**Kick-off: liquid cooling rack manifolds**

Our data centre customers are moving to water-cooled servers. They need a pair of manifolds at the back of each rack: one bar that shares cool liquid among the servers, and one that collects it. Plan for 500 pairs a year and aim at €1,500 a pair ex works.

**Connections**
- Sixteen servers, one per rack unit (44.45 mm). The return also needs two spare connections.
- Server lines are plastic tube, 10 mm outside and 7 mm inside. Nothing in a branch may be narrower than the tube.
- The building hoses end in ASME BPE sanitary clamp flanges, 2 inch for supply and 2.5 inch for return. Both arrive from the same side, near the foot.
- The rack has four 2 mm brackets per bar, 255, 155 and 160 mm apart going up, each with M8 holes on 18 x 22 mm. They can be set sideways and in depth.

**Duty**
- 25% glycol at up to 65 °C, 1.2 l/min per server, 10 bar.
- No lasting set at the 16 bar test; no burst at 30 bar.
- No copper alloy, aluminium or plain steel may touch the coolant.

**Use**
- A server is swapped with the rack running, by hand and without tools. The fitter must see at a glance whether its lines are open.
- Opening or shutting a line takes under 1 N m. A careless 40 N push at the end of any handle must do no damage.
- The drain must not open by a knock.
- Both bars are filled, bled and drained in place. With the loop stopped, the main hoses come off by hand; a spanner is allowed for the mounts.

**Limits**
- Mounted pair, without hoses and server lines: 1,100 mm high, 150 mm wide, 210 mm deep.
- 25 kg dry for the pair, so that one person can lift the parcel.

## Design

## What the rack asks

Sixteen servers need 16 x 1.2 = 19.2 l/min. That is little for a bar but the pressure is high for flat walls, so pressure sets their thickness. At the 16 bar test the return port's cover is pushed off with 1.6 x π/4 x 70.5² = 6.2 kN, taken at the gasket's bead. Hands load the valves, and 18,000 valves a year make their cost matter most.

## Two bars in 150 mm

| Choice | Taken | Alternative | Why it loses |
|---|---|---|---|
| Bar shape | rectangular tubes on edge, side by side | round tubes | the return neck's foot is 66.5 wide and needs a 76.1 tube; with a 60.3 supply tube and a 14 gap that is 150 before any clamp stands out |
| Making the bar | stock hollow section | bored from solid | a 100 x 40 return bar starts as 30 kg of steel and ends near 11; the price aim rules it out |
| Sections | 70 x 40 x 4 and 100 x 40 x 6 | the larger for both | adds 4.2 kg, about 27 kg in all |
| Main ports | on the bar's side | on its end | necks of 50.8 and 63.5 don't fit a 40 wide end |
| Branch | ball valve and push-in fitting | self-shutting coupling | doesn't show whether the line is open |

The ports set the sections. The supply neck's foot is 53.8 across, and a 70 side with R8 corners has a flat of 54. The return's foot needs the 100 side.

The return bar runs 144 mm lower than the supply bar, so its port passes under the supply bar's foot to the same side. The lower spare connection sits on that extra length.

## Flat walls at 16 bar

I treat each section as a closed frame with mid-wall sides a and b; the corner moment is p(a² − ab + b²)/12.

- Supply, middle of the wide side: 170 MPa at 16 bar, bending plus pull.
- Return, narrow side between two 16 mm branch holes, ignoring the bosses' help: 195 MPa.

Yield of 304 is 205 MPa. Inside the corners I estimate about 190 MPa. These margins are thin, so the test decides.

The port openings cut the wide sides. Behind each flange the bore narrows, to 38 on the supply and 48 on the return, which leaves necks 6.4 and 7.75 thick to stiffen the opening.

End plates are 9 thick to hold a bevel weld through the whole wall, whose groove is 5 deep on the return.

## Main hoses off by hand

A hinged clamp with 20° flanks wedges the flanges together. At test the return's swing bolt carries about 0.7 kN without friction, and an M6 wing nut gives that at 0.2 x 6 x 700 = 840 N mm.

A return clamp half must back off 14 mm to clear its flange. The supply bar's end is 18.5 away, or 16 with both bars at the worst ends of their mounting slots.

## The last coolant and air

Drained through its lowest branch alone, the return would keep about 0.23 l in its foot and the supply 0.06 l; opening the ports lets out about half. Bled through the highest branch, each bar would keep about 0.1 l of air. So each end plate has a stainless G1/8 screw on a PTFE ring, turned with a 5 mm key: the lower one drains the bar, the upper one bleeds it.

The screws stand out 4. In the middle of its plate the supply's lower one would leave the return clamp 12.7 at the worst ends of the slots, short of the 14. It sits 20 nearer the branches, where the clamp's ring falls away, and leaves 22.

## A valve every 44.45 mm

**Flow.** A 14 ball has an 8 bore: 20,000 mm³/s over 50 mm² is 0.4 m/s. It floats between two PTFE seats.

**Setting the seats.** A threaded bush tightens on a shoulder in the body, so turned lengths press each seat 0.04 onto the ball. The bush takes 20 N m and the fitting in it 12 N m, so changing a fitting leaves the seats alone.

**Stem.** It goes in from inside, and its collar keeps pressure from ejecting it.

**Stops.** A ring with two lugs on the stem gives both ends of the quarter turn. The longest handle, the red one, reaches 18, so 40 N makes 0.72 N m, or 69 N a lug.

**Room in the row.** The supply stems lean 20° out of the row, the red handles' stems 22°. A straight 2 mm key then passes the next hexagon by 44.45 sin 20° − 12.1 − 1.2 = 1.9, so a blue handle comes off with all valves in place. Turning, it clears the next valve by about 3.

**Telling them apart.** Supply handles are blue paddles and return handles red blocks, which differ by touch too. The lowest supply valve is the drain and the top return valve the vent. Both have only a 3 mm key socket, because only seat friction holds a handle and a knock on it would spray hot coolant.

## Pieces and processes

| Piece | Material | Process | What it asks of the shape |
|---|---|---|---|
| Tubes | 304 | sawn, drilled and cut in one jig | holes on the flats |
| End plates | 304 | laser cut, edges milled, tapped G1/8 | 10 plate: 9 plus a 1 high pilot |
| Bosses, ferrules, caps | 304 | turned | boss threads chased after welding |
| Pads, mounting plates | 304 | laser cut | one thickness |
| Weld studs | 304 | cold headed, thread rolled | run-out under the collar |
| Valve body | 316 | turned from hexagon bar, milled | bores step down from one end |
| Ball, stems, bush | 316 | turned, then milled or broached | ball slot open at both ends |
| Seats, thrust washers | PTFE | turned | plain rings |
| Stop ring | stainless | sintered | lugs run out to the rim |
| Blue and red handles | PA6-GF30 | injection moulded | draft, cored from the hidden side |
| Clamp halves, links, wing nuts | 304 | investment cast, drilled | holes finished afterwards |
| Swing bolts | 304 | turned, eye milled flat | thread ends before the eye |

Bought: push-in fittings and their plugs, O-rings, gaskets, drain and bleed screws with their PTFE rings, other screws, screw covers, washers and nuts.

## Order of assembly

1. Weld bosses in a skipping order, then the ferrule, the pads with their studs, and the end plates. Straighten, chase the threads, pickle and passivate.
2. Build each valve: lower seat, stem from inside, stop ring, ball, bush with the upper seat, handle.
3. Fit the mounting plates. Screw in the valves with sealant, each beside the bare back of the one before, until the stems line up. Add the fittings, then the drain and bleed screws.
4. Fit gaskets, caps and clamps, then test at 16 bar.

## Check against the brief

| Target | Verdict |
|---|---|
| 1,100 x 150 x 210 | met: 972 x 133 x 184, with a wing nut turned outward |
| 25 kg | met: 22.6; the 34 plugs in the box add about 0.7, counted as solid rods of 10 x 35 |
| 16 servers, two spare returns, 44.45 pitch | met: 16 blue and 18 red valves, 44.45 apart |
| Hose flanges, 10 tube, M8 brackets | met: flanges of 64 and 77.5, fittings for 10, M8 studs on 18 x 22 at steps of 255, 155 and 160 |
| Passage of 7 | met: 8 at the narrowest |
| 1.2 l/min per server | to be tested with servers connected |
| 10 bar at 65 °C, 16 bar without set | to be tested; up to 195 MPa worked out against 205; the stress round the port openings must be worked out before release |
| 30 bar without burst | to be tested; the plain supply section starts to bulge near 4 x 205 x 4²/62² = 3.4 MPa; the fittings are rated at 16 bar, so their maker must state their burst pressure |
| Wetted materials | met: stainless, PTFE, EPDM and thread sealant |
| Server swap by hand, state visible | state met: a handle along the branch is open; the blue one shows it least, 13 wide by 8 thick. Swap not met yet: between shut valves the line keeps up to 10 bar, 1 x π/4 x 10² = 79 N on its end, and needs a relief to let that off first |
| Under 1 N m | to be tested; estimate 0.25 |
| 40 N push | to be tested on the plastic handles' sockets; the stem beside its screw hole, counted as a 4.5 x 3 tube, sees 50 MPa in shear against about 118, and its O-ring groove under a blue handle 32 x 40 x 20.1/(π x 4.6³) = 84 MPa in bending against 205 |
| Drain safe from knocks | met on the supply, whose drain needs a key; missed on the return, whose lowest branch has a handle and needs a key stem or a catch |
| Fill, bleed and drain in place | met: a screw at the lowest and the highest point of each bar |
| Hoses off by hand, spanner for mounts | met: hand-tightened wing nuts, and 16 of room where the return's clamp half needs 14; M8 nuts on the mounts |
| €1,500 | not costed; stock tube, one valve body for all 36 places and bought fittings serve it |

**Weak spots**
- Each bar has only one special valve. The return drains through its lowest branch and the supply bleeds through its highest, each with a tube pushed in, before the screws do the rest. The supply's last 0.06 l runs down onto the return clamp and has to be caught in a cloth.
- The end screws have no valve behind them: loosened at 10 bar, one would spray coolant at up to 65 °C. They may be turned only with the loop stopped and its pressure let off through the drain and the vent. To bleed a bar, its upper screw is slackened by a turn while the bar fills slowly.
- Only seat friction holds the handles, so spare returns and branches without a server can be knocked open. They would spray coolant at up to 65 °C and 10 bar. So 34 stainless plugs of the fittings' rating come in the box, one for each branch with a handle, and every fitting without a line gets one; they aren't in the model yet. Until its plug is in, a knock can still open the branch. That hazard remains until the handles get a catch that a knock can't lift.
- To unscrew a blue-handled valve, its own handle and that of the valve behind it must come off.

design.py (build123d, millimetres) builds the pieces and their assembly, and ends with product, the parts list, where each made piece names the folder of its shop programs. Its other words: bodies: what moves as one, the first standing still; joins: how the copies of a body hold; joints: a tree, each at 0 in the pose drawn; stops: copies that meet at the end of a range; order: each copy with the way it comes from, and how far; show: about six seconds of the product at work; stands: false if it is held, hung or bolted down; mounted: what a wall, door or bench holds; part_of: the larger machine; yearly: how many are made in a year; spec: the ratings, loads, sizes and flows of such a product; tools: tool points with their payload. Part 1 of 2:

FILE: design.py
"""Supply and return rack manifolds in stainless steel, with a mini ball valve and a push-in fitting on each branch."""
from collections import namedtuple
from math import degrees, radians, tan

from build123d import *


# Bars. They lie along y, outlets level; the deeper return bar has the larger port, so the mains can't be crossed.
U = 44.45  # branch pitch: one unit of a 19 inch rack
BAR_W = 40  # cold-formed stainless hollow sections, 70 x 40 x 4 and 100 x 40 x 6
CORNER = 2  # their outside radius, in walls: R8 and R12, and R4 and R6 inside
SUPPLY_WALL, RETURN_WALL = 4, 6
END_T, END_BEVEL = 9, 2  # the plate holds the whole weld groove
PILOT_H, PILOT_PLAY, PILOT_CORNER = 1, 0.6, 1.5  # an end plate's pilot; its radius, in walls, clears a tube's roundest corners
END_SCREW_D, END_SCREW_PITCH, END_SCREW_L, END_SCREW_LEAD = 9.73, 0.907, 8, 0.8  # G1/8; the lower one drains the bar, the upper one bleeds it
END_SCREW_HEAD, END_SCREW_KEY, END_RING = (14, 3), 5, (10, 13.5, 1)
END_SCREW_AT = 20  # off the plate's middle, so that the supply's lower head leaves the return clamp room to back off
WELD_BEVEL, ROOT_FACE = 45, 1  # single-bevel butt weld through the whole wall; its groove is drawn unfilled
FAR_END = 820
TOP = 123
BAR, LPM = 10, 1.2  # working pressure; l/min a branch

# Main ports: ASME BPE sanitary clamp ferrules, 2 inch and 2.5 inch
Port = namedtuple("Port", "size tube bore flange groove length throat bolt_out lip")
Bar = namedtuple("Bar", "x height wall near_end first branches port_y port")
Lip = namedtuple("Lip", "at t h")  # on the clamp's jaw, outside the wing nut's barrel; it keeps the bolt in its slot
SUPPLY = Bar(0, 70, SUPPLY_WALL, 0, U, 17, 44, Port("2", 50.8, 47.5, 64, 56.4, 23, 38, 3.5, Lip(5.8, 1.6, 1.5)))
RETURN = Bar(54, 100, RETURN_WALL, -144, -37, 19, -62, Port("2.5", 63.5, 60.2, 77.5, 70.5, 35, 48, 6.5, Lip(6.8, 2.2, 2)))
THROAT_AT, THROAT_CONE = 8, 8  # behind the flange the bore narrows, so that a thick neck stiffens the bar's opening
CLAMP_LIFT = 15  # a clamp half backs off so far to clear the flanges; the supply bar ends 18.5 from the return clamp, 16 at the worst of the mounting slots
RIM, FLANK, BEAD_R = 2.85, 20, 1.5  # flange rim, slope of its back, gasket bead
GASKET_T, GASKET_GAP = 2, 1.6  # free and clamped
FOOT = 1.5  # ring at the foot of the neck
NECK_RING, NECK_RING_AT = 3, 16  # ring on the longer return neck
CAP_H, CAP_DISH, CAP_FLOOR, CAP_WALL, CAP_PLAY = 6.5, 11, 4, 2, 0.4
CAP_STEP, CAP_STEP_H, CAP_EDGE = 0.8, 3, 0.6
CAP_LEAD = 0.8  # on its spigot

# Clamps
CLAMP_W, CLAMP_OVER, CLAMP_UNDER, CHANNEL_PLAY = 14, 4.75, 4, 0.75  # width; ring outside and inside the flange's rim
SPLIT, FORK, LUG_R, BLEND_R = 3.5, 6.6, 6, 4  # half the gap between the halves; slot for bolt and link; round lugs
HINGE_OUT, PIN_Y = 3, SPLIT + LUG_R  # pins outside the ring, and off the split
JAW_Y, JAW_R, CAST_R, DIMPLE_D, DIMPLE_H = 15, 7, 0.6, 4.5, 0.5
PIN_D, PIN_HOLE, PIN_L = 5, 5.1, 15  # the pins are shoulder screws, plain through both cheeks
PIN_THREAD, PIN_THREAD_L, M4_THIN_NUT = 4, 4, (7, 2)  # the nut is tightened on the shoulder
LINK_SWING, BOLT_SWING = 60, (205, 168)  # until they meet the knuckle's wall, the ring or the supply bar
LINK_W, LINK_T, LINK_PLAY, LINK_BLOCK = 8.4, 6, 0.3, (10, 6, 13)  # its eyes lie in the knuckles, its block between them
BOLT_D, BOLT_L, BOLT_THREAD, BOLT_LEAD, EYE_D, EYE_T = 6, 42, 20, 0.7, 11, 6.2
BARREL_D, BARREL_H, WING_W, WING_H, WING_T, WINDOW_W, WINDOW_H = 13, 13, 25, 32, 4.5, 7.5, 13
UNLATCH = 4 * 360  # the nut is slackened so far to pass the lip

# Mounts: four studs on a welded pad, and a plate. The studs are long enough for the rack's bracket of 2 between plate and washers; nuts at 10 N m.
MOUNTS = (210, 465, 620, 780)
STUD_D, STUD_L, STUD_PITCH, SHOULDER_D, SHOULDER_H = 8, 19, (18, 22), 13, 2
STUD_BLANK, STUD_RUN_OUT, STUD_LEAD, STUD_SPIGOT = 7.2, 1.5, 0.8, 1.5
PAD, PAD_T, PAD_R, PAD_HOLE = (32, 40), 2, 2, 7.4
PLATE, PLATE_T, PLATE_R, PLATE_SLOT = (45, 45), 5, 3, (10.5, 9)
M8_WASHER, SPRING_WASHER, M8_NUT = (8.4, 16, 1.6), (8.1, 14.8, 2), (13, 6.8)
M5_WASHER = (5.3, 10, 1)

# Branch threads, 1/4 inch. The valve's taper R1/4 goes into the boss's Rp1/4 (ISO 7-1) with anaerobic sealant, and is drawn up
# one to two turns past hand-tight, until its stem points right. Its outlet is a G1/4 (ISO 228) with a flat sealing face
G_D, G_PITCH, G_CORE, G_LEAD = 13.16, 1.337, 11.8, 1.3
TAPER, GAUGE_L, TAPER_L, MALE_L, ENGAGED = 1 / 16, 5, 8.7, 12, 7  # ISO 7-1 allows a gauge length of 4.7 to 7.3, and asks for 3.7 of thread beyond
BOSS_D, BOSS_H, BOSS_RIM_D, BOSS_RIM_H, BOSS_RIM_R = 19, 12.5, 23, 2.4, 1.2
SPIGOT_D, SPIGOT_H, BRANCH_HOLE, SHROUD_D, BOSS_TAP = 15.9, 4, 16, 16, 10
VALVE_AT = 12  # over the bar; the hexagon stays a turn clear of the boss
BOSS_THREAD_Z = VALVE_AT - MALE_L + ENGAGED

# Valve, z from the root of its taper thread
HEX_AF, HEX_Z, BODY_H, HEX_FACE_D = 21, 2, 31, 20.6
BORE, HEEL_D = 8, 15.5
BALL_Z = 9.5
BALL_D, BALL_L, SLOT_W, SLOT_AT = 14, 11, 2.3, 5.2
SEAT_FRONT, SEAT_BACK, POCKET_AT = 4.6, 7.2, 4.8  # from the ball's centre
SEAT_PRELOAD, POCKET_D, POCKET_LEAD, CHAMBER_D = 0.04, 12.5, 0.2, 14.8
SEAT_D = POCKET_D + 0.1  # pressed in, so that it seals behind and stays in the upturned bush
SEAL_D, SEAL_Z, SEAL_H, SEAL_LEAD, BUSH_RING = 16.2, 16.6, 1.4, (18.4, 19.2), (14.5, 1)  # the bush's O-ring and its room
BUSH_D, BUSH_PITCH, BUSH_CORE, BUSH_THREAD_Z, BUSH_RELIEF_D, BUSH_RELIEF_H = 18, 1, 17, 21.5, 16.6, 1.5  # M18 x 1
BUSH_LEAD, NOSE_D, PILOT_D, BUSH_HEAD_D, BUSH_HEAD_H, HEAD_SEAT_D, BODY_THREAD_Z = 0.6, 14.6, 16.1, 19.2, 1.6, 19.4, 20.5
BUSH_PORT_H, BUSH_TAP, KEY_AF = 10.5, 9, 9  # depth of its G1/4 port and thread; inner hexagon

# On the stem, z outward from the ball's centre
TONGUE_W, TONGUE_AT, COLLAR_D, COLLAR_AT, COLLAR_T = 2, 5.4, 8.8, 7, 0.7  # the collar runs in its seat as a second bearing
THRUST_T, SPOT_D, STEM_HOLE, STEM_MOUTH, STEM_MOUTH_H = 0.3, 8.9, 6.1, 6.8, 0.6
STEM_D, STEM_AF, STEM_END = 6, 4.5, 17.8
GROOVE_D, GROOVE_AT, GROOVE_W, STEM_RING = 4.6, 8.5, 1.3, (4.5, 1)
SCREW_D, SCREW_CORE, STEM_TAP, TAP_ROOM = 3, 2.5, 6, 0.8  # depth of thread; plain hole under it
DRAIN_HEAD_D, DRAIN_HEAD_H, DRAIN_KEY = 5.8, 0.4, 3
DRAIN_LIP_D, DRAIN_LIP_BORE = 4.4, 3.6  # the tubular lip from which that head is rolled
DRAIN_KEY_AT, CHIP_ROOM = 11.4, 0.6  # floor of the drain's socket
RING_D, RING_AT, RING_H = 11.5, 10.6, 3
LUG_AT, LUG_W, LUG_H, LUG_ARC, STOP_W, STOP_H, TURN = 5.2, 2.2, 1.5, 20, 2.5, 1.5, 90  # two stop lugs and their recesses
SOCKET_H, SOCKET_PLAY, SCREW_HOLE, DRAFT, CORE_DRAFT = 4.4, 0.2, 3.3, 1, 0.6
BLUE_L, BLUE_T, BLUE_HUB_D, BLUE_HUB_H, BLUE_KNEE, BLUE_W, BLUE_EDGE = 15, 8, 8.6, 2, 6, (9, 11.5, 13), 0.8  # short enough to come off in the row
HEAD_D, BLUE_HEAD_H, BLUE_FLOOR = 6, 5, 2  # seat of the screw's head, and the wall under it
COVER_D, COVER_H = 6.3, 3  # a soft plug closes the seat flush
RED_H, RED_W, RED_REACH, RED_CORNER, RED_EDGE = 6.5, 14.5, 18, 1.5, 0.6
RED_SKIRT, RED_WALL, RED_HUB_D, RED_HEAD_H = 2.5, 1.2, 9, 0.8  # the skirt covers the stop ring
BLUE_HEADING, RED_HEADING = -20, 158  # the stems lean outward, so far that cover, key and handle pass the next valve
HEAD_SEAT_Z = BODY_H - BUSH_HEAD_H
THRUST_AT = COLLAR_AT + COLLAR_T
SPOT_AT = THRUST_AT + THRUST_T
HANDLE_AT = RING_AT + RING_H

# Push-in fitting for plastic tube of 10. Its teeth, its tube seal and the inner hexagon that tightens it are left out
TUBE_D, FIT_D, FIT_H, FIT_MALE, RELEASE_D, RELEASE_H, RELEASE_GAP, SLEEVE_D = 10, 17, 13, 7, 15, 3, 1.5, 12
FIT_RING, FIT_GROOVE, FIT_GROOVE_H = (13, 1.2), (12.8, 15.8), 0.95  # its O-ring lies under the shoulder

UP = (Align.CENTER, Align.CENTER, Align.MIN)
ON_STEM = Location((0, 0, BALL_Z), (90, 0, 0))  # the stem points to -y of the valve


def rod(d, z0, z1, mode=Mode.ADD):
    with Locations((0, 0, z0)):
        Cylinder(d / 2, z1 - z0, align=UP, mode=mode)


def bore(d, z0, z1):
    rod(d, z0, z1, Mode.SUBTRACT)


def funnel(d0, z0, d1, z1):
    with Locations((0, 0, z0)):
        Cone(d0 / 2, d1 / 2, z1 - z0, align=UP, mode=Mode.SUBTRACT)


def rims(part, z, d):
    return [e for e in part.edges().filter_by(GeomType.CIRCLE) if abs(e.arc_center.Z - z) < 1e-4 and abs(e.radius - d / 2) < 1e-4]


def stem_section(play=0):
    with BuildSketch() as section:
        Circle((STEM_D + play) / 2)
        Rectangle(STEM_AF + play, 2 * STEM_D, mode=Mode.INTERSECT)
    return section.sketch


def hexagon(af, face_d, z0, z1):
    """A length of hexagon bar, flats to y, its corners chamfered 30 degrees at both ends."""
    drop = (af - face_d / 2) * tan(radians(30))
    with BuildPart() as bar:
        with BuildSketch(Plane.XY.offset(z0)):
            RegularPolygon(af / 2, 6, major_radius=False)
        extrude(amount=z1 - z0)
        with BuildSketch(Plane.XZ):
            Polygon((0, z0), (face_d / 2, z0), (af, z0 + drop), (af, z1 - drop), (face_d / 2, z1), (0, z1), align=None)
        revolve(axis=Axis.Z, mode=Mode.INTERSECT)
    return bar.part


# ---- Welded bars

def branch_ys(bar):
    return [bar.first + k * U for k in range(bar.branches)]


def tube_span(bar):
    return bar.near_end + END_T, FAR_END - END_T


def corner_r(bar):
    return CORNER * bar.wall


def make_tube(bar):
    y0, y1 = tube_span(bar)
    with BuildPart() as tube:
        with BuildSketch(Plane.XZ.offset(-y0)):
            RectangleRounded(BAR_W, bar.height, corner_r(bar))
            RectangleRounded(BAR_W - 2 * bar.wall, bar.height - 2 * bar.wall, corner_r(bar) - bar.wall, mode=Mode.SUBTRACT)
        extrude(amount=y0 - y1)
        with Locations([(0, y, bar.height / 2) for y in branch_ys(bar)]):
            Hole(BRANCH_HOLE / 2, 2 * bar.wall)
        with Locations(Location((-BAR_W / 2, bar.port_y, 0), (0, -90, 0))):
            Hole(bar.port.throat / 2, 2 * bar.wall)
    return tube.part


def pilot_sizes(bar):
    return BAR_W - 2 * bar.wall - PILOT_PLAY, bar.height - 2 * bar.wall - PILOT_PLAY, PILOT_CORNER * bar.wall


def groove_sizes(bar):
    """Depth and mouth of an end plate's weld groove."""
    depth = bar.wall - ROOT_FACE
    return depth, depth * tan(radians(WELD_BEVEL))


def make_end_plate(bar):
    """The low pilot centres it. A root run melts through the root face; further runs fill the groove and are dressed flush."""
    with BuildPart() as plate:
        with BuildSketch():
            RectangleRounded(BAR_W, bar.height, corner_r(bar))
        extrude(amount=END_T)
        chamfer(plate.edges().group_by(Axis.Z)[-1], END_BEVEL)
        chamfer(plate.edges().group_by(Axis.Z)[0], *groove_sizes(bar), reference=plate.faces().sort_by(Axis.Z)[0])
        with BuildSketch():
            RectangleRounded(*pilot_sizes(bar))
        extrude(amount=-PILOT_H)
        with Locations((0, END_SCREW_AT, 0)):
            bore(END_SCREW_D, -PILOT_H, END_T)  # G1/8
    return plate.part


def make_boss():
    """Its thread is chased after welding. The mouth shrouds the valve's run-out. On the return bar the weld fills 0.5 under the rim's sides."""
    with BuildPart() as boss:
        rod(BOSS_D, 0, BOSS_H)
        rod(BOSS_RIM_D, 0, BOSS_RIM_H)
        rod(SPIGOT_D, -SPIGOT_H, 0)
        fillet(rims(boss, BOSS_RIM_H, BOSS_RIM_D), BOSS_RIM_R)
        bore(G_CORE, -SPIGOT_H, BOSS_H)
        bore(G_D, BOSS_THREAD_Z - BOSS_TAP, BOSS_H)  # Rp1/4
        bore(SHROUD_D, BOSS_THREAD_Z, BOSS_H)
    return boss.part


def flange_back(port, r):
    """Thickness of a clamp flange at the radius r."""
    return RIM + (port.flange / 2 - r) * tan(radians(FLANK))


def make_ferrule(port, ring=False):
    """Set on the bar's side, and welded round its foot and, through the throat, from inside, so that no crevice is wetted."""
    r = port.tube / 2
    with BuildPart() as ferrule:
        with BuildSketch(Plane.XZ):
            Polygon((0, 0), (port.flange / 2, 0), (port.flange / 2, RIM), (r, flange_back(port, r)), (0, flange_back(port, r)), align=None)
        revolve(axis=Axis.Z)
        rod(port.tube, 0, port.length)
        rod(port.tube + 2 * FOOT, port.length - FOOT, port.length)
        if ring:
            rod(port.tube + 2 * NECK_RING, NECK_RING_AT, NECK_RING_AT + NECK_RING)
        bore(port.throat, 0, port.length)
        bore(port.bore, 0, THROAT_AT)
        funnel(port.bore, THROAT_AT, port.throat, THROAT_AT + THROAT_CONE)
        Torus(port.groove / 2, BEAD_R, mode=Mode.SUBTRACT)
    return ferrule.part


def make_pad():
    """Its studs are plug-welded from behind; then it is welded to the bar all round, along its sides in the flare of the tube's corners."""
    with BuildPart() as pad:
        with BuildSketch():
            RectangleRounded(*PAD, PAD_R)
            with GridLocations(*STUD_PITCH, 2, 2):
                Circle(PAD_HOLE / 2, mode=Mode.SUBTRACT)
        extrude(amount=PAD_T)
    return pad.part


def make_stud():
    with BuildPart() as stud:
        rod(SHOULDER_D, 0, SHOULDER_H)
        rod(STUD_BLANK, -STUD_RUN_OUT, SHOULDER_H + STUD_SPIGOT)
        rod(STUD_D, -STUD_L, -STUD_RUN_OUT)  # M8, rolled
        chamfer(rims(stud, -STUD_L, STUD_D), STUD_LEAD)
    return stud.part


def make_mount_plate():
    with BuildPart() as plate:
        with BuildSketch():
            RectangleRounded(*PLATE, PLATE_R)
            with GridLocations(*STUD_PITCH, 2, 2):
                SlotOverall(*PLATE_SLOT, rotation=90, mode=Mode.SUBTRACT)
        extrude(amount=PLATE_T)
    return plate.part


# ---- Valve

def stop_arcs(middle, sweep, width):
    with BuildSketch() as slots:
        for side in (0, 180):
            with BuildLine(mode=Mode.PRIVATE) as path:
                CenterArc((0, 0), LUG_AT, side + middle - sweep / 2, sweep)
            SlotArc(path.wire(), width)
    return slots.sketch


STOP_ARC = TURN + LUG_ARC - degrees((STOP_W - LUG_W) / LUG_AT)


def taper_d(z):
    return G_D + (MALE_L + z - GAUGE_L) * TAPER


def make_valve_body():
    with BuildPart() as body:
        add(hexagon(HEX_AF, HEX_FACE_D, HEX_Z, BODY_H))
        rod(HEEL_D, 0, HEX_Z)
        with Locations((0, 0, -MALE_L)):
            Cone(taper_d(-MALE_L) / 2, taper_d(0) / 2, MALE_L, align=UP)  # R1/4
        chamfer(rims(body, -MALE_L, taper_d(-MALE_L)), G_LEAD)
        bore(BORE, -MALE_L, BODY_H)
        bore(POCKET_D, BALL_Z - SEAT_BACK, BODY_H)
        bore(CHAMBER_D, BALL_Z - POCKET_AT, BODY_H)
        chamfer(rims(body, BALL_Z - POCKET_AT, POCKET_D), POCKET_LEAD)
        bore(SEAL_D, SEAL_Z, BODY_H)
        funnel(SEAL_D, SEAL_LEAD[0], BUSH_CORE, SEAL_LEAD[1])
        bore(BUSH_CORE, SEAL_LEAD[1], BODY_H)
        bore(BUSH_D, BODY_THREAD_Z, BODY_H)  # M18 x 1
        bore(HEAD_SEAT_D, HEAD_SEAT_Z, BODY_H)
        with Locations(ON_STEM):
            bore(STEM_HOLE, 0, HEX_AF)
            bore(SPOT_D, 0, SPOT_AT)  # the collar's seat, cut from inside
            funnel(STEM_MOUTH, SPOT_AT, STEM_HOLE, SPOT_AT + STEM_MOUTH_H)
        with BuildSketch(Plane(ON_STEM).offset(HEX_AF / 2)):
            add(stop_arcs(90, STOP_ARC, STOP_W))
        extrude(amount=-STOP_H, mode=Mode.SUBTRACT)
    return body.part


def make_ball():
    """The slot runs along the bore, so the ball slides onto the tongue open. Shut, it floats by the slot's play onto the downstream seat."""
    with BuildPart() as ball:
        Sphere(BALL_D / 2)
        Box(BALL_D + 1, BALL_D + 1, BALL_L, mode=Mode.INTERSECT)
        Hole(BORE / 2)
        with Locations((0, -SLOT_AT - BALL_D / 2, 0)):
            Box(SLOT_W, BALL_D, BALL_D, mode=Mode.SUBTRACT)
    return ball.part


def make_seat():
    with BuildPart() as seat:
        rod(SEAT_D, SEAT_FRONT, SEAT_BACK)
        bore(BORE, SEAT_FRONT, SEAT_BACK)
        Sphere(BALL_D / 2 - SEAT_PRELOAD, mode=Mode.SUBTRACT)
    return seat.part


def make_bush():
    """Its head is tightened on the body's shoulder at 20 N m, with thread glue, and so sets the seats; a fitting takes 12 N m."""
    with BuildPart() as bush:
        rod(NOSE_D, BALL_Z + POCKET_AT, BODY_H)
        rod(PILOT_D, SEAL_Z + SEAL_H, BUSH_THREAD_Z)
        rod(BUSH_D, BUSH_THREAD_Z, HEAD_SEAT_Z - BUSH_RELIEF_H)
        chamfer(rims(bush, BUSH_THREAD_Z, BUSH_D), BUSH_LEAD)
        rod(BUSH_RELIEF_D, HEAD_SEAT_Z - BUSH_RELIEF_H, HEAD_SEAT_Z)
        rod(BUSH_HEAD_D, HEAD_SEAT_Z, BODY_H)
        bore(POCKET_D, BALL_Z, BALL_Z + SEAT_BACK)
        chamfer(rims(bush, BALL_Z + POCKET_AT, POCKET_D), POCKET_LEAD)
        bore(G_CORE, BODY_H - BUSH_PORT_H, BODY_H)
        bore(G_D, BODY_H - BUSH_TAP, BODY_H)  # G1/4 female
        with BuildSketch():
            RegularPolygon(KEY_AF / 2, 6, major_radius=False)
        extrude(amount=BODY_H, mode=Mode.SUBTRACT)
    return bush.part


def stem_blank(end):
    with BuildPart() as stem:
        rod(STEM_D, TONGUE_AT, COLLAR_AT)
        Box(TONGUE_W, 2 * STEM_D, 2 * end, mode=Mode.INTERSECT)
        rod(COLLAR_D, COLLAR_AT, THRUST_AT)
        rod(STEM_D, THRUST_AT, GROOVE_AT)
        rod(GROOVE_D, GROOVE_AT, GROOVE_AT + GROOVE_W)
        rod(STEM_D, GROOVE_AT + GROOVE_W, RING_AT)
        with BuildSketch(Plane.XY.offset(RING_AT)):
            add(stem_section())
        extrude(amount=end - RING_AT)
    return stem.part


def make_stem():
    with BuildPart() as stem:
        add(stem_blank(STEM_END))
        bore(SCREW_CORE, STEM_END - STEM_TAP - TAP_ROOM, STEM_END)
        bore(SCREW_D, STEM_END - STEM_TAP, STEM_END)  # M3
    return stem.part

def make_drain_stem(blank_end=None):
    """For the drain and the vent. Riveted over its stop ring by a thin lip, which gives before the O-ring's groove does. A 3 mm key works it, and can't overload the stops."""
    with BuildPart() as stem:
        add(stem_blank(HANDLE_AT))
        if blank_end:
            rod(DRAIN_LIP_D, HANDLE_AT, blank_end)
        else:
            rod(DRAIN_HEAD_D, HANDLE_AT, HANDLE_AT + DRAIN_HEAD_H)
        bore(DRAIN_LIP_BORE, HANDLE_AT, STEM_END)
        bore(DRAIN_KEY, DRAIN_KEY_AT - CHIP_ROOM, STEM_END)
        with BuildSketch(Plane.XY.offset(DRAIN_KEY_AT)):
            RegularPolygon(DRAIN_KEY / 2, 6, major_radius=False, rotation=30)
        extrude(amount=STEM_END, mode=Mode.SUBTRACT)
    return stem.part


def make_thrust_washer():
    return make_washer(STEM_HOLE, COLLAR_D, THRUST_T)


def make_stop_ring():
    """Its two lugs run out to the rim; they give both stops and bear 4.5 N m."""
    with BuildPart() as ring:
        with BuildSketch():
            Circle(RING_D / 2)
            add(stem_section(SOCKET_PLAY), mode=Mode.SUBTRACT)
        extrude(amount=RING_H)
        with BuildSketch():
            add(stop_arcs(90 + TURN / 2, LUG_ARC, LUG_W))
            Circle(RING_D / 2, mode=Mode.INTERSECT)
        extrude(amount=-LUG_H)
    return ring.part


def cored_hole(d, z0, z1):
    funnel(d, z0, d + 2 * (z1 - z0) * tan(radians(CORE_DRAFT)), z1)


def handle_hub(socket, seat, top):
    """The socket for the stem's flats, the screw's hole and the seat of its head."""
    extrude(stem_section(SOCKET_PLAY), socket, taper=CORE_DRAFT, mode=Mode.SUBTRACT)
    cored_hole(SCREW_HOLE, socket - 1, top)
    cored_hole(HEAD_D, seat, top)

def make_blue_handle():
    """A flared paddle. Its socket runs on past the stem and cores it out."""
    root, knee, end = BLUE_W
    lean = tan(radians(DRAFT))
    with BuildPart() as handle:
        for z, w in ((BLUE_HUB_H, root), (BLUE_KNEE, knee), (BLUE_L, end)):
            with BuildSketch(Plane.XY.offset(z)) as section:
                Rectangle(BLUE_T - 2 * lean * (BLUE_L - z), w)
                chamfer(section.vertices(), BLUE_EDGE)
        loft(ruled=True)
        with BuildSketch():
            Circle(BLUE_HUB_D / 2)
            Rectangle(BLUE_T - 2 * lean * BLUE_L, 2 * BLUE_HUB_D, mode=Mode.INTERSECT)
        extrude(amount=BLUE_HUB_H, taper=-DRAFT)
        handle_hub(BLUE_L - BLUE_HEAD_H - BLUE_FLOOR, BLUE_L - BLUE_HEAD_H, BLUE_L)
    return handle.part


def red_outline(inset):
    with BuildSketch(Plane.XY.offset(-RED_SKIRT)) as outline:
        with Locations((0, (RED_REACH - RED_W / 2) / 2)):
            RectangleRounded(RED_W - 2 * inset, RED_REACH + RED_W / 2 - 2 * inset, RED_CORNER - inset / 2)
    return outline.sketch


def make_red_handle():
    """A square-topped block close on the valve's flat, hollow from that side."""
    with BuildPart() as handle:
        extrude(red_outline(0), RED_SKIRT + RED_H, taper=DRAFT)
        fillet(handle.edges().group_by(Axis.Z)[-1], RED_EDGE)
        extrude(red_outline(RED_WALL), RED_SKIRT + RED_H - RED_WALL, taper=DRAFT, mode=Mode.SUBTRACT)
        with BuildSketch():
            Circle(RED_HUB_D / 2)
        extrude(amount=RED_H - RED_WALL, taper=-DRAFT)
        handle_hub(SOCKET_H, RED_H - RED_HEAD_H, RED_H)
    return handle.part


# ---- Cap and clamp: z points into the bar, the hinge is at -x and the wing nut at +y

def make_cap(port):
    r, spigot = port.tube / 2, port.bore - CAP_PLAY
    dish = spigot - 2 * CAP_WALL
    with BuildPart() as cap:
        with BuildSketch(Plane.XZ):
            Polygon((0, 0), (0, -flange_back(port, r)), (r, -flange_back(port, r)), (port.flange / 2, -RIM), (port.flange / 2, 0), align=None)
        revolve(axis=Axis.Z)
        rod(port.tube, -CAP_H, 0)
        rod(spigot, 0, CAP_DISH + CAP_FLOOR - CAP_H)
        chamfer(cap.edges().group_by(Axis.Z)[-1], CAP_LEAD)
        bore(dish - 2 * CAP_STEP, -CAP_H, CAP_DISH - CAP_H)
        bore(dish, -CAP_H, CAP_DISH - CAP_STEP_H - CAP_H)
        chamfer(rims(cap, -CAP_H, dish), CAP_EDGE)
        Torus(port.groove / 2, BEAD_R, mode=Mode.SUBTRACT)
    return cap.part


def clamp_sizes(port):
    """The ring's outer radius, and x of the hinge pins and of the bolt."""
    r = port.flange / 2 + CLAMP_OVER
    return r, -r - HINGE_OUT, r + port.bolt_out


def clamp_room(port):
    """What is hollow in a clamp half: the channel that wedges the flanges, the bolt's slot, and the link's pocket in the knuckle."""
    r, hinge, bolt = clamp_sizes(port)
    inner, outer = port.flange / 2 - CLAMP_UNDER, port.flange / 2 + CHANNEL_PLAY
    wide, narrow = (GASKET_GAP / 2 + flange_back(port, x) for x in (inner, outer))
    with BuildPart() as room:
        with BuildSketch(Plane.XZ) as channel:
            Polygon((0, -wide), (inner, -wide), (outer, -narrow), (outer, narrow), (inner, wide), (0, wide), align=None)
            fillet(channel.vertices().group_by(Axis.X)[-1], CAST_R)
        revolve(axis=Axis.Z)
        with BuildSketch(Plane.XZ):
            with Locations((bolt + LUG_R, 0)):
                RectangleRounded(EYE_D + 1 + 2 * LUG_R, FORK, CAST_R)
        extrude(amount=r, both=True)
        with BuildSketch():
            with Locations((hinge, -PIN_Y)):
                Circle(LINK_W / 2 + LINK_PLAY)
                Rectangle(LINK_W + 2 * LINK_PLAY, PIN_Y, align=(Align.CENTER, Align.MIN))
                Rectangle(LINK_W, 2 * PIN_Y, rotation=LINK_SWING, align=(Align.CENTER, Align.MIN))
        extrude(amount=FORK / 2, both=True)
    return room.part


def clamp_casting(port, side):
    """A half ring with a round knuckle at the hinge. The return clamp's lugs are square, the supply clamp's small and round."""
    r, hinge, bolt = clamp_sizes(port)
    lip, square = port.lip, port is RETURN.port
    with BuildPart() as half:
        with BuildSketch() as outline:
            Circle(r)
            with Locations((hinge + LUG_R, -PIN_Y)):
                SlotCenterToCenter(2 * LUG_R, 2 * LUG_R)
            if square or side > 0:
                with Locations((bolt + lip.at + lip.t, 0)):
                    Rectangle(5 * LUG_R, JAW_Y, align=Align.MAX)
                    Rectangle(lip.t, JAW_Y + lip.h, align=Align.MAX)
            else:
                with Locations((bolt - LUG_R, -PIN_Y)):
                    SlotCenterToCenter(2 * LUG_R, 2 * LUG_R)
            Circle(port.flange / 2 - CLAMP_UNDER, mode=Mode.SUBTRACT)
            split(bisect_by=Plane.XZ.offset(SPLIT))
            roots = [v for v in outline.vertices() if abs(v.center().length - r) < 1e-3 and v.Y < -PIN_Y]
            fillet([v for v in roots if v.X < 0 or not square and side < 0], BLEND_R)
            if square:
                fillet(outline.vertices().group_by(Axis.X)[-1], 1)
            elif side > 0:
                fillet(outline.vertices().group_by(Axis.X)[-1].sort_by(Axis.Y)[-1], JAW_R)
        extrude(amount=CLAMP_W / 2, both=True)
        chamfer(half.edges().group_by(Axis.Z)[0] + half.edges().group_by(Axis.Z)[-1], 0.5)
        add(clamp_room(port), mode=Mode.SUBTRACT)
        if square and side > 0:
            with Locations((bolt, -PIN_Y, CLAMP_W / 2), (bolt, -PIN_Y, -CLAMP_W / 2)):
                Cylinder(DIMPLE_D / 2, 2 * DIMPLE_H, mode=Mode.SUBTRACT)
    return half.part


def make_clamp_half(port, side):
    """side 1 has the slotted jaw for the nut, side -1 the fork for the swing bolt."""
    with BuildPart() as half:
        add(clamp_casting(port, side), rotation=(180 if side > 0 else 0, 0, 0))
        with Locations([(x, side * PIN_Y, 0) for x in pin_xs(port, side)]):
            Hole(PIN_HOLE / 2)
    return half.part


def pin_xs(port, side):
    return clamp_sizes(port)[1:2 if side > 0 else 3]


def make_link(drilled=True):
    with BuildPart() as link:
        Box(*LINK_BLOCK)
        chamfer(link.edges(), 0.5)
        with BuildSketch():
            SlotCenterToCenter(2 * PIN_Y, LINK_W, rotation=90)
        extrude(amount=LINK_T / 2, both=True)
        if drilled:
            with GridLocations(1, 2 * PIN_Y, 1, 2):
                Hole(PIN_HOLE / 2)
    return link.part


def make_swing_bolt():
    with BuildPart() as bolt:
        Sphere(EYE_D / 2)
        Box(2 * EYE_D, EYE_T, 2 * EYE_D, mode=Mode.INTERSECT)
        rod(BOLT_D, 0, BOLT_L)
        chamfer(rims(bolt, BOLT_L, BOLT_D), BOLT_LEAD)
        with Locations(Plane.XZ):
            Hole(PIN_HOLE / 2)
    return bolt.part


def make_wing_nut(drilled=True):
    with BuildPart() as nut:
        with BuildSketch(Plane.XZ) as wing:
            with BuildLine():
                Polyline((WING_W / 2, WING_H - 5), (WING_W / 2, WING_H), (0, WING_H), (0, BARREL_H - 3), (BARREL_D / 2 - 1.5, BARREL_H - 3))
                SagittaArc((BARREL_D / 2 - 1.5, BARREL_H - 3), (WING_W / 2, WING_H - 5), -0.6)
            make_face()
            mirror(about=Plane.YZ)
            fillet(wing.vertices().group_by(Axis.Y)[-1], 1.5)
        extrude(amount=WING_T / 2, both=True)
        chamfer(nut.edges().group_by(Axis.Y)[0] + nut.edges().group_by(Axis.Y)[-1], 0.5)
        with BuildSketch(Plane.XZ):
            with Locations((0, BARREL_H + (WINDOW_H - WINDOW_W / 2) / 2)):
                SlotOverall(WINDOW_H + WINDOW_W / 2, WINDOW_W, rotation=90)
        extrude(amount=WING_T, both=True, mode=Mode.SUBTRACT)
        rod(BARREL_D, 0, BARREL_H)
        chamfer(rims(nut, 0, BARREL_D), 0.5)
        if drilled:
            bore(BOLT_D, 0, BARREL_H)  # M6
    return nut.part


# ---- Bought parts

def make_washer(inside, outside, t):
    with BuildPart() as washer:
        rod(outside, 0, t)
        bore(inside, 0, t)
    return washer.part


def make_spring_washer():
    with BuildPart() as washer:
        add(make_washer(*SPRING_WASHER))
        with Locations(Location((SPRING_WASHER[1] / 2, 0, 1), (30, 0, 0))):
            Box(SPRING_WASHER[1] / 2, 0.5, 8, mode=Mode.SUBTRACT)
    return washer.part


def make_nut(d, af, h):
    with BuildPart() as nut:
        add(hexagon(af, af - 0.2, 0, h))
        bore(d, 0, h)
    return nut.part


def make_button_screw(d, length):
    head, high, key = {SCREW_D: (5.7, 1.65, 2), PIN_D: (7.6, 2.2, 2.5)}[d]
    with BuildPart() as screw:
        with BuildSketch(Plane.XZ):
            with BuildLine():
                Polyline((0.22 * head, high), (0, high), (0, -length), (d / 2, -length), (d / 2, 0), (head / 2, 0), (head / 2, 0.15 * high))
                RadiusArc((head / 2, 0.15 * high), (0.22 * head, high), -head / 2)
            make_face()
        revolve(axis=Axis.Z)
        with BuildSketch(Plane.XY.offset(high)):
            RegularPolygon(key / 2, 6, major_radius=False)
        extrude(amount=-0.6 * high, mode=Mode.SUBTRACT)
    return screw.part


def make_pin():
    with BuildPart() as pin:
        add(make_button_screw(PIN_D, PIN_L))
        rod(PIN_THREAD, -PIN_L - PIN_THREAD_L, -PIN_L)  # M4
    return pin.part


def make_end_screw():
    head_d, head_h = END_SCREW_HEAD
    with BuildPart() as screw:
        rod(head_d, 0, head_h)
        rod(END_SCREW_D, -END_SCREW_L, 0)  # G1/8
        chamfer(rims(screw, -END_SCREW_L, END_SCREW_D), END_SCREW_LEAD)
        with BuildSketch(Plane.XY.offset(head_h)):
            RegularPolygon(END_SCREW_KEY / 2, 6, major_radius=False)
        extrude(amount=-END_SCREW_KEY, mode=Mode.SUBTRACT)
    return screw.part


def make_screw_cover():
    with BuildPart() as cover:
        rod(COVER_D, -COVER_H, 0)
        chamfer(rims(cover, -COVER_H, COVER_D), 0.4)
    return cover.part


def make_o_ring(inside, cord):
    with BuildPart() as ring:
        Torus((inside + cord) / 2, cord / 2)
    return ring.part


def make_gasket(port):
    with BuildPart() as gasket:
        rod(port.flange, -GASKET_T / 2, GASKET_T / 2)
        bore(port.bore, -GASKET_T, GASKET_T)
        with Locations((0, 0, -GASKET_T / 2), (0, 0, GASKET_T / 2)):
            Torus(port.groove / 2, BEAD_R)
    return gasket.part


def make_fitting():
    with BuildPart() as body:
        rod(FIT_D, 0, FIT_H)
        chamfer(rims(body, FIT_H, FIT_D), 0.8)
        bore(FIT_GROOVE[1], 0, FIT_GROOVE_H)
        rod(FIT_GROOVE[0], 0, FIT_GROOVE_H)
        rod(G_D, -FIT_MALE, 0)  # G1/4 male
        chamfer(rims(body, -FIT_MALE, G_D), G_LEAD)
        bore(BORE, -FIT_MALE, FIT_H)
        bore(TUBE_D + 0.2, 1, FIT_H)  # the tube stops here
        bore(SLEEVE_D + 0.1, FIT_H - 4 - RELEASE_GAP, FIT_H)
    return body.part


def make_release_collar():
    low = FIT_H + RELEASE_GAP
    with BuildPart() as collar:
        rod(RELEASE_D, low, low + RELEASE_H)
        fillet(collar.edges().filter_by(GeomType.CIRCLE), 0.8)
        rod(SLEEVE_D, FIT_H - 4, low)
        bore(TUBE_D + 0.2, 0, low + RELEASE_H)
        chamfer(rims(collar, low + RELEASE_H, TUBE_D + 0.2), 0.6)
    return collar.part


# ---- Places. Valve 1 is the drain, 2 to 17 are blue, 18 to 35 are red, 36 is the vent.

BARS = {"Supply": SUPPLY, "Return": RETURN}
BOSSES = [Pos(bar.x, y, TOP) for bar in BARS.values() for y in branch_ys(bar)]
DRAIN, VENT = 1, len(BOSSES)
KEYED = DRAIN, VENT  # without a handle, so that no knock opens them
BLUE, RED = range(DRAIN + 1, SUPPLY.branches + 1), range(SUPPLY.branches + 1, VENT)
VALVES = [place * Pos(Z=VALVE_AT) * Rot(Z=RED_HEADING if n in RED else 180 if n == VENT else BLUE_HEADING) for n, place in enumerate(BOSSES, 1)]
STEMS = [place * ON_STEM for place in VALVES]
FITTINGS = [place * Pos(Z=BODY_H) for place in VALVES]
PADS = [Pos(bar.x, y, TOP - bar.height - PAD_T - SHOULDER_H) for bar in BARS.values() for y in MOUNTS]
STUDS = [pad * place for pad in PADS for place in GridLocations(*STUD_PITCH, 2, 2).locations]


def middle(bar, y=0):
    return Pos(bar.x, y, TOP - bar.height / 2)


def end_places(bar):
    return [middle(bar, y) * Rot(X=turn) for y, turn in zip(tube_span(bar), (90, -90))]


def joint_place(bar):
    """The middle of the gasket. The supply clamp's bolt is at the far side, the return clamp's on top."""
    origin = middle(bar, bar.port_y).position - Vector(BAR_W / 2 + bar.port.length + GASKET_GAP / 2, 0, 0)
    return Plane(origin, x_dir=(0, 1, 0) if bar is SUPPLY else (0, 0, 1), z_dir=(1, 0, 0)).location


def pin_places(bar):
    """Bolt half to link, bolt half to bolt, link to nut half."""
    return [joint_place(bar) * Pos(x, side * PIN_Y) for side in (-1, 1) for x in pin_xs(bar.port, side)]


def bolt_place(bar):
    return pin_places(bar)[1] * Rot(X=-90)


PINS = [place * Pos(Z=-CLAMP_W / 2) * Rot(X=180) for bar in BARS.values() for place in pin_places(bar)]
END_SCREWS = [place * Pos(0, END_SCREW_AT, END_T) for bar in BARS.values() for place in end_places(bar)]

if __name__ == "__main__":
    boss, pad, stud, mount_plate = make_boss(), make_pad(), make_stud(), make_mount_plate()
    supply_end, return_end = make_end_plate(SUPPLY), make_end_plate(RETURN)
    m8_washer, spring_washer, nut = make_washer(*M8_WASHER), make_spring_washer(), make_nut(STUD_D, *M8_NUT)
    body, ball, seat, bush, stem = make_valve_body(), make_ball(), make_seat(), make_bush(), make_stem()
    thrust_washer, stop_ring, blue, red = make_thrust_washer(), make_stop_ring(), make_blue_handle(), make_red_handle()
    fitting_ring, bush_ring, stem_ring = make_o_ring(*FIT_RING), make_o_ring(*BUSH_RING), make_o_ring(*STEM_RING)
    long_screw, short_screw = make_button_screw(SCREW_D, 10), make_button_screw(SCREW_D, 6)
    fitting, collar, cover = make_fitting(), make_release_collar(), make_screw_cover()
    link, swing_bolt, wing_nut = make_link(), make_swing_bolt(), make_wing_nut()
    pin, m5_washer, jam_nut = make_pin(), make_washer(*M5_WASHER), make_nut(PIN_THREAD, *M4_THIN_NUT)
    end_screw, end_ring, drain_stem = make_end_screw(), make_washer(*END_RING), make_drain_stem()
    assembly = Compound(children=[
        middle(SUPPLY) * make_tube(SUPPLY),  # Supply tube-1
        middle(RETURN) * make_tube(RETURN),  # Return tube-1
        *[place * supply_end for place in end_places(SUPPLY)],  # Supply end plate
        *[place * return_end for place in end_places(RETURN)],  # Return end plate
        *[place * end_ring for place in END_SCREWS],  # End ring
        *[place * Pos(Z=END_RING[2]) * end_screw for place in END_SCREWS],  # End screw
        joint_place(SUPPLY) * Pos(Z=GASKET_GAP / 2) * make_ferrule(SUPPLY.port),  # Supply ferrule-1
        joint_place(RETURN) * Pos(Z=GASKET_GAP / 2) * make_ferrule(RETURN.port, ring=True),  # Return ferrule-1
        *[place * boss for place in BOSSES],  # Boss
        *[place * Pos(Z=SHOULDER_H) * pad for place in PADS],  # Stud pad
        *[place * stud for place in STUDS],  # Weld stud
        *[place * Pos(Z=-PLATE_T) * mount_plate for place in PADS],  # Mounting plate
        *[place * Pos(Z=-PLATE_T) * Rot(X=180) * m8_washer for place in STUDS],  # Mount washer
        *[place * Pos(Z=-PLATE_T - M8_WASHER[2]) * Rot(X=180) * spring_washer for place in STUDS],  # Spring washer
        *[place * Pos(Z=-PLATE_T - M8_WASHER[2] - SPRING_WASHER[2]) * Rot(X=180) * nut for place in STUDS],  # Mount nut
        *[place * body for place in VALVES],  # Valve body
        *[place * Pos(Z=BALL_Z) * ball for place in VALVES],  # Ball
        *[place * Pos(Z=BALL_Z) * Rot(X=turn) * seat for turn in (180, 0) for place in VALVES],  # Seat
        *[place * bush for place in VALVES],  # Bush
        *[place * Pos(Z=SEAL_Z + SEAL_H / 2) * bush_ring for place in VALVES],  # Bush O-ring
        *[STEMS[n - 1] * drain_stem for n in KEYED],  # Drain stem
        *[place * stem for place in STEMS[DRAIN:-1]],  # Stem
        *[place * Pos(Z=THRUST_AT) * thrust_washer for place in STEMS],  # Thrust washer
        *[place * Pos(Z=GROOVE_AT + GROOVE_W / 2) * stem_ring for place in STEMS],  # Stem O-ring
        *[place * Pos(Z=RING_AT) * stop_ring for place in STEMS],  # Stop ring
        *[STEMS[n - 1] * Pos(Z=HANDLE_AT) * blue for n in BLUE],  # Blue handle
        *[STEMS[n - 1] * Pos(Z=HANDLE_AT + BLUE_L - BLUE_HEAD_H) * long_screw for n in BLUE],  # Long handle screw
        *[STEMS[n - 1] * Pos(Z=HANDLE_AT + BLUE_L) * cover for n in BLUE],  # Screw cover
        *[STEMS[n - 1] * Pos(Z=HANDLE_AT) * red for n in RED],  # Red handle
        *[STEMS[n - 1] * Pos(Z=HANDLE_AT + RED_H - RED_HEAD_H) * short_screw for n in RED],  # Short handle screw
        *[place * fitting for place in FITTINGS],  # Push-in fitting
        *[place * collar for place in FITTINGS],  # Release collar
        *[place * Pos(Z=FIT_GROOVE_H / 2) * fitting_ring for place in FITTINGS],  # Fitting O-ring
        joint_place(SUPPLY) * make_gasket(SUPPLY.port),  # Supply gasket-1
        joint_place(RETURN) * make_gasket(RETURN.port),  # Return gasket-1
        joint_place(SUPPLY) * Pos(Z=-GASKET_GAP / 2) * make_cap(SUPPLY.port),  # Supply cap-1
        joint_place(RETURN) * Pos(Z=-GASKET_GAP / 2) * make_cap(RETURN.port),  # Return cap-1
        joint_place(SUPPLY) * make_clamp_half(SUPPLY.port, -1),  # Supply bolt half-1
        joint_place(SUPPLY) * make_clamp_half(SUPPLY.port, 1),  # Supply nut half-1
        joint_place(RETURN) * make_clamp_half(RETURN.port, -1),  # Return bolt half-1

        joint_place(RETURN) * make_clamp_half(RETURN.port, 1),  # Return nut half-1
        *[pin_places(bar)[0] * Pos(Y=PIN_Y) * link for bar in BARS.values()],  # Link
        *[bolt_place(bar) * swing_bolt for bar in BARS.values()],  # Swing bolt
        *[bolt_place(bar) * Pos(Z=PIN_Y + JAW_Y) * wing_nut for bar in BARS.values()],  # Wing nut
        *[place * m5_washer for place in PINS],  # Pin washer
        *[place * Pos(Z=M5_WASHER[2]) * pin for place in PINS],  # Pin screw
        *[place * Pos(Z=-CLAMP_W) * Rot(X=180) * jam_nut for place in PINS],  # Lock nut
    ])


# ---- Product

def at(place, z=0):
    return list((place * Pos(Z=z)).position)


def way(place, x, y, z):
    return [round(v, 6) for v in (place * Pos(x, y, z)).position - place.position]


def copies(name, numbers):
    return [f"{name}-{n}" for n in numbers]


def put(name, direction=None, travel=30, **more):
    return {"put": name if isinstance(name, list) else [name], **({"from": direction, "travel": travel} if direction else {}), **more}


def thread(male, d, pitch, z0, z1, y=0):
    return {"male": male, "d": d, "pitch": pitch, "from": [0, y, z0], "to": [0, y, z1]}


def made(name, material, finish="polished stainless steel", *threads):
    return {name: {"folder": name.lower().replace(" ", "_"), "material": material, "finish": finish, **({"threads": list(threads)} if threads else {})}}


SS304, SS316, BRIGHT, BRUSHED = "stainless steel 304", "stainless steel 316", "polished stainless steel", "brushed stainless steel"
BLUE_PLASTIC = "#0a32c0 plastic"
A2 = {"material": SS304, "finish": "stainless steel"}
EPDM = {"material": "rubber EPDM", "finish": "black rubber"}
FITTING = {"bought": "push-in fitting G1/4, 10 mm tube, round body, stainless 316 and EPDM, 16 bar", "material": SS316, "finish": BRIGHT}

pieces = {
    **made("Boss", SS304, BRIGHT, thread(False, G_D, G_PITCH, BOSS_THREAD_Z, BOSS_THREAD_Z - BOSS_TAP)),
    **made("Stud pad", SS304, "stainless steel"),
    **made("Weld stud", SS304, "stainless steel", thread(True, STUD_D, 1.25, -STUD_L, -STUD_RUN_OUT)),
    **made("Mounting plate", SS304, BRUSHED),
    **made("Valve body", SS316, BRIGHT, thread(True, G_D, G_PITCH, -MALE_L, TAPER_L - MALE_L), thread(False, BUSH_D, BUSH_PITCH, HEAD_SEAT_Z, BODY_THREAD_Z)),
    **made("Ball", SS316),
    **made("Seat", "PTFE", "white plastic"),
    **made("Bush", SS316, BRIGHT, thread(True, BUSH_D, BUSH_PITCH, BUSH_THREAD_Z, HEAD_SEAT_Z - BUSH_RELIEF_H), thread(False, G_D, G_PITCH, BODY_H, BODY_H - BUSH_TAP)),
    **made("Stem", SS316),
    **made("Drain stem", SS316),
    **made("Thrust washer", "PTFE", "white plastic"),
    **made("Stop ring", "sintered stainless steel"),
    **made("Blue handle", "PA6-GF30", BLUE_PLASTIC),
    **made("Red handle", "PA6-GF30", "#b01820 plastic"),
    **made("Link", SS304),
    **made("Swing bolt", SS304, BRIGHT, thread(True, BOLT_D, 1, BOLT_L, BOLT_L - BOLT_THREAD)),
    **made("Wing nut", SS304, BRIGHT, thread(False, BOLT_D, 1, 0, BARREL_H)),
    "Mount washer": {"bought": "ISO7089 M8", **A2},
    "Spring washer": {"bought": "spring lock washer M8, DIN 127 B, 8.1 x 14.8 x 2", "material": "zinc steel", "finish": "zinc steel", "grams": 1.6},
    "Mount nut": {"bought": "ISO4032 M8", "finish": "yellow zinc steel"},
    "Bush O-ring": {"bought": "ORING 14.5x1", **EPDM},
    "Stem O-ring": {"bought": "ORING 4.5x1", **EPDM},
    "Long handle screw": {"bought": "ISO7380 M3x10", **A2},
    "Screw cover": {"bought": "flush plug for a 6 mm hole, TPE, blue", "material": "TPE", "finish": BLUE_PLASTIC, "grams": 0.1},
    "Short handle screw": {"bought": "ISO7380 M3x6", **A2},
    "Pin washer": {"bought": "ISO7089 M5", **A2},
    "Pin screw": {"bought": "button head shoulder screw 5 x 15, M4, stainless A2-70", **A2, "grams": 3.2,
                  "threads": [thread(True, PIN_THREAD, 0.7, -PIN_L, -PIN_L - PIN_THREAD_L)]},
    "Lock nut": {"bought": "ISO4035 M4", **A2},
    "End screw": {"bought": "screw plug G1/8 with collar and inner hexagon, DIN 908, stainless 316", "material": SS316, "finish": BRIGHT, "grams": 7,
                  "threads": [thread(True, END_SCREW_D, END_SCREW_PITCH, 0, -END_SCREW_L)]},
    "End ring": {"bought": "flat sealing ring 10 x 13.5 x 1, PTFE", "material": "PTFE", "finish": "white plastic", "grams": 0.1},
    "Push-in fitting": {**FITTING, "grams": 17, "threads": [thread(True, G_D, G_PITCH, 0, -FIT_MALE)]},
    "Release collar": {**FITTING, "grams": 3},
    "Fitting O-ring": {**FITTING, **EPDM, "grams": 0.2},  # comes captive in the fitting's shoulder
}
pieces["Drain stem"]["set"] = True
for name, bar in BARS.items():
    for piece in ("tube", "end plate", "ferrule", "cap", "bolt half", "nut half"):
        pieces |= made(f"{name} {piece}", SS304, BRUSHED if piece in ("tube", "end plate") else BRIGHT)
    pieces[f"{name} end plate"]["threads"] = [thread(False, END_SCREW_D, END_SCREW_PITCH, END_T, -PILOT_H, END_SCREW_AT)]
    pieces[f"{name} gasket"] = {"bought": f"sanitary clamp gasket {bar.port.size} inch, ASME BPE, EPDM", **EPDM, "grams": 5}

X, Y, Z, DOWN = [1, 0, 0], [0, 1, 0], [0, 0, 1], [0, 0, -1]
COUNT = len(VALVES)
bodies, joints, stops, joins, order = {"frame": []}, [], [], [], []


def on_stem(n):
    """The stem of valve n, then what goes on it outside the body, in order."""
    if n in KEYED:
        return f"Drain stem-{KEYED.index(n) + 1}", []
    row, names = (BLUE, ("Blue handle", "Long handle screw", "Screw cover")) if n in BLUE else (RED, ("Red handle", "Short handle screw"))
    return f"Stem-{n - 1}", [f"{name}-{row.index(n) + 1}" for name in names]


def valve_steps(n):
    """Builds valve n aside. The stem goes down the bore and out through the wall, so that pressure can't eject it."""
    stem, outer = on_stem(n)
    out, inward = way(STEMS[n - 1], 0, 0, 1), way(STEMS[n - 1], 0, 0, -(STEM_END + TONGUE_AT) / 2)
    return {"group": f"valve {n}", "steps": [
        put(f"Valve body-{n}"), put(f"Seat-{n}", Z),
        {"group": f"stem {n}", "steps": [put(stem), put(f"Thrust washer-{n}", out, 15), put(f"Stem O-ring-{n}", out, 15)]},
        put(f"@stem {n}", path=[inward, [0, 0, BODY_H]]), put(f"Stop ring-{n}", out, 20),
        put(f"Ball-{n}", Z),
        {"group": f"bush {n}", "steps": [put(f"Bush-{n}"), put([f"Seat-{COUNT + n}", f"Bush O-ring-{n}"], DOWN, 10)]},
        put(f"@bush {n}", Z, 20), *[put(name, out, 20) for name in outer]]}


for n, place in enumerate(STEMS, 1):
    stem, outer = on_stem(n)
    bodies[f"ball {n}"] = [f"Ball-{n}", stem, f"Stem O-ring-{n}", f"Stop ring-{n}", *outer]
    bodies[f"collar {n}"] = [f"Release collar-{n}"]
    joints += [{"name": f"valve {n}", "type": "hinge", "on": "frame", "moves": f"ball {n}", "at": at(place), "axis": way(place, 0, 0, -1),
                "range": [0, TURN], "holds_by": [f"Ball-{n}", f"Seat-{n}"]},
               {"name": f"release {n}", "type": "slide", "on": "frame", "moves": f"collar {n}", "at": at(FITTINGS[n - 1], FIT_H), "axis": DOWN,
                "range": [0, RELEASE_GAP], "holds_by": [f"Release collar-{n}", f"Push-in fitting-{n}"]}]
    joins += [[f"Seat-{n}", f"Valve body-{n}", "press"], [f"Seat-{COUNT + n}", f"Bush-{n}", "press"],
              [f"Bush-{n}", f"Valve body-{n}", "glue"], [f"Valve body-{n}", f"Boss-{n}", "glue"]]  # anaerobic, in both threads
    stops += [{"joint": f"valve {n}", "at": angle, "between": [f"Stop ring-{n}", f"Valve body-{n}"]} for angle in (0, TURN)]
joins += [*[[on_stem(n)[0], f"Stop ring-{n}", "stake"] for n in KEYED], *[[f"Screw cover-{k}", f"Blue handle-{k}", "press"] for k in range(1, len(BLUE) + 1)]]

closing = []
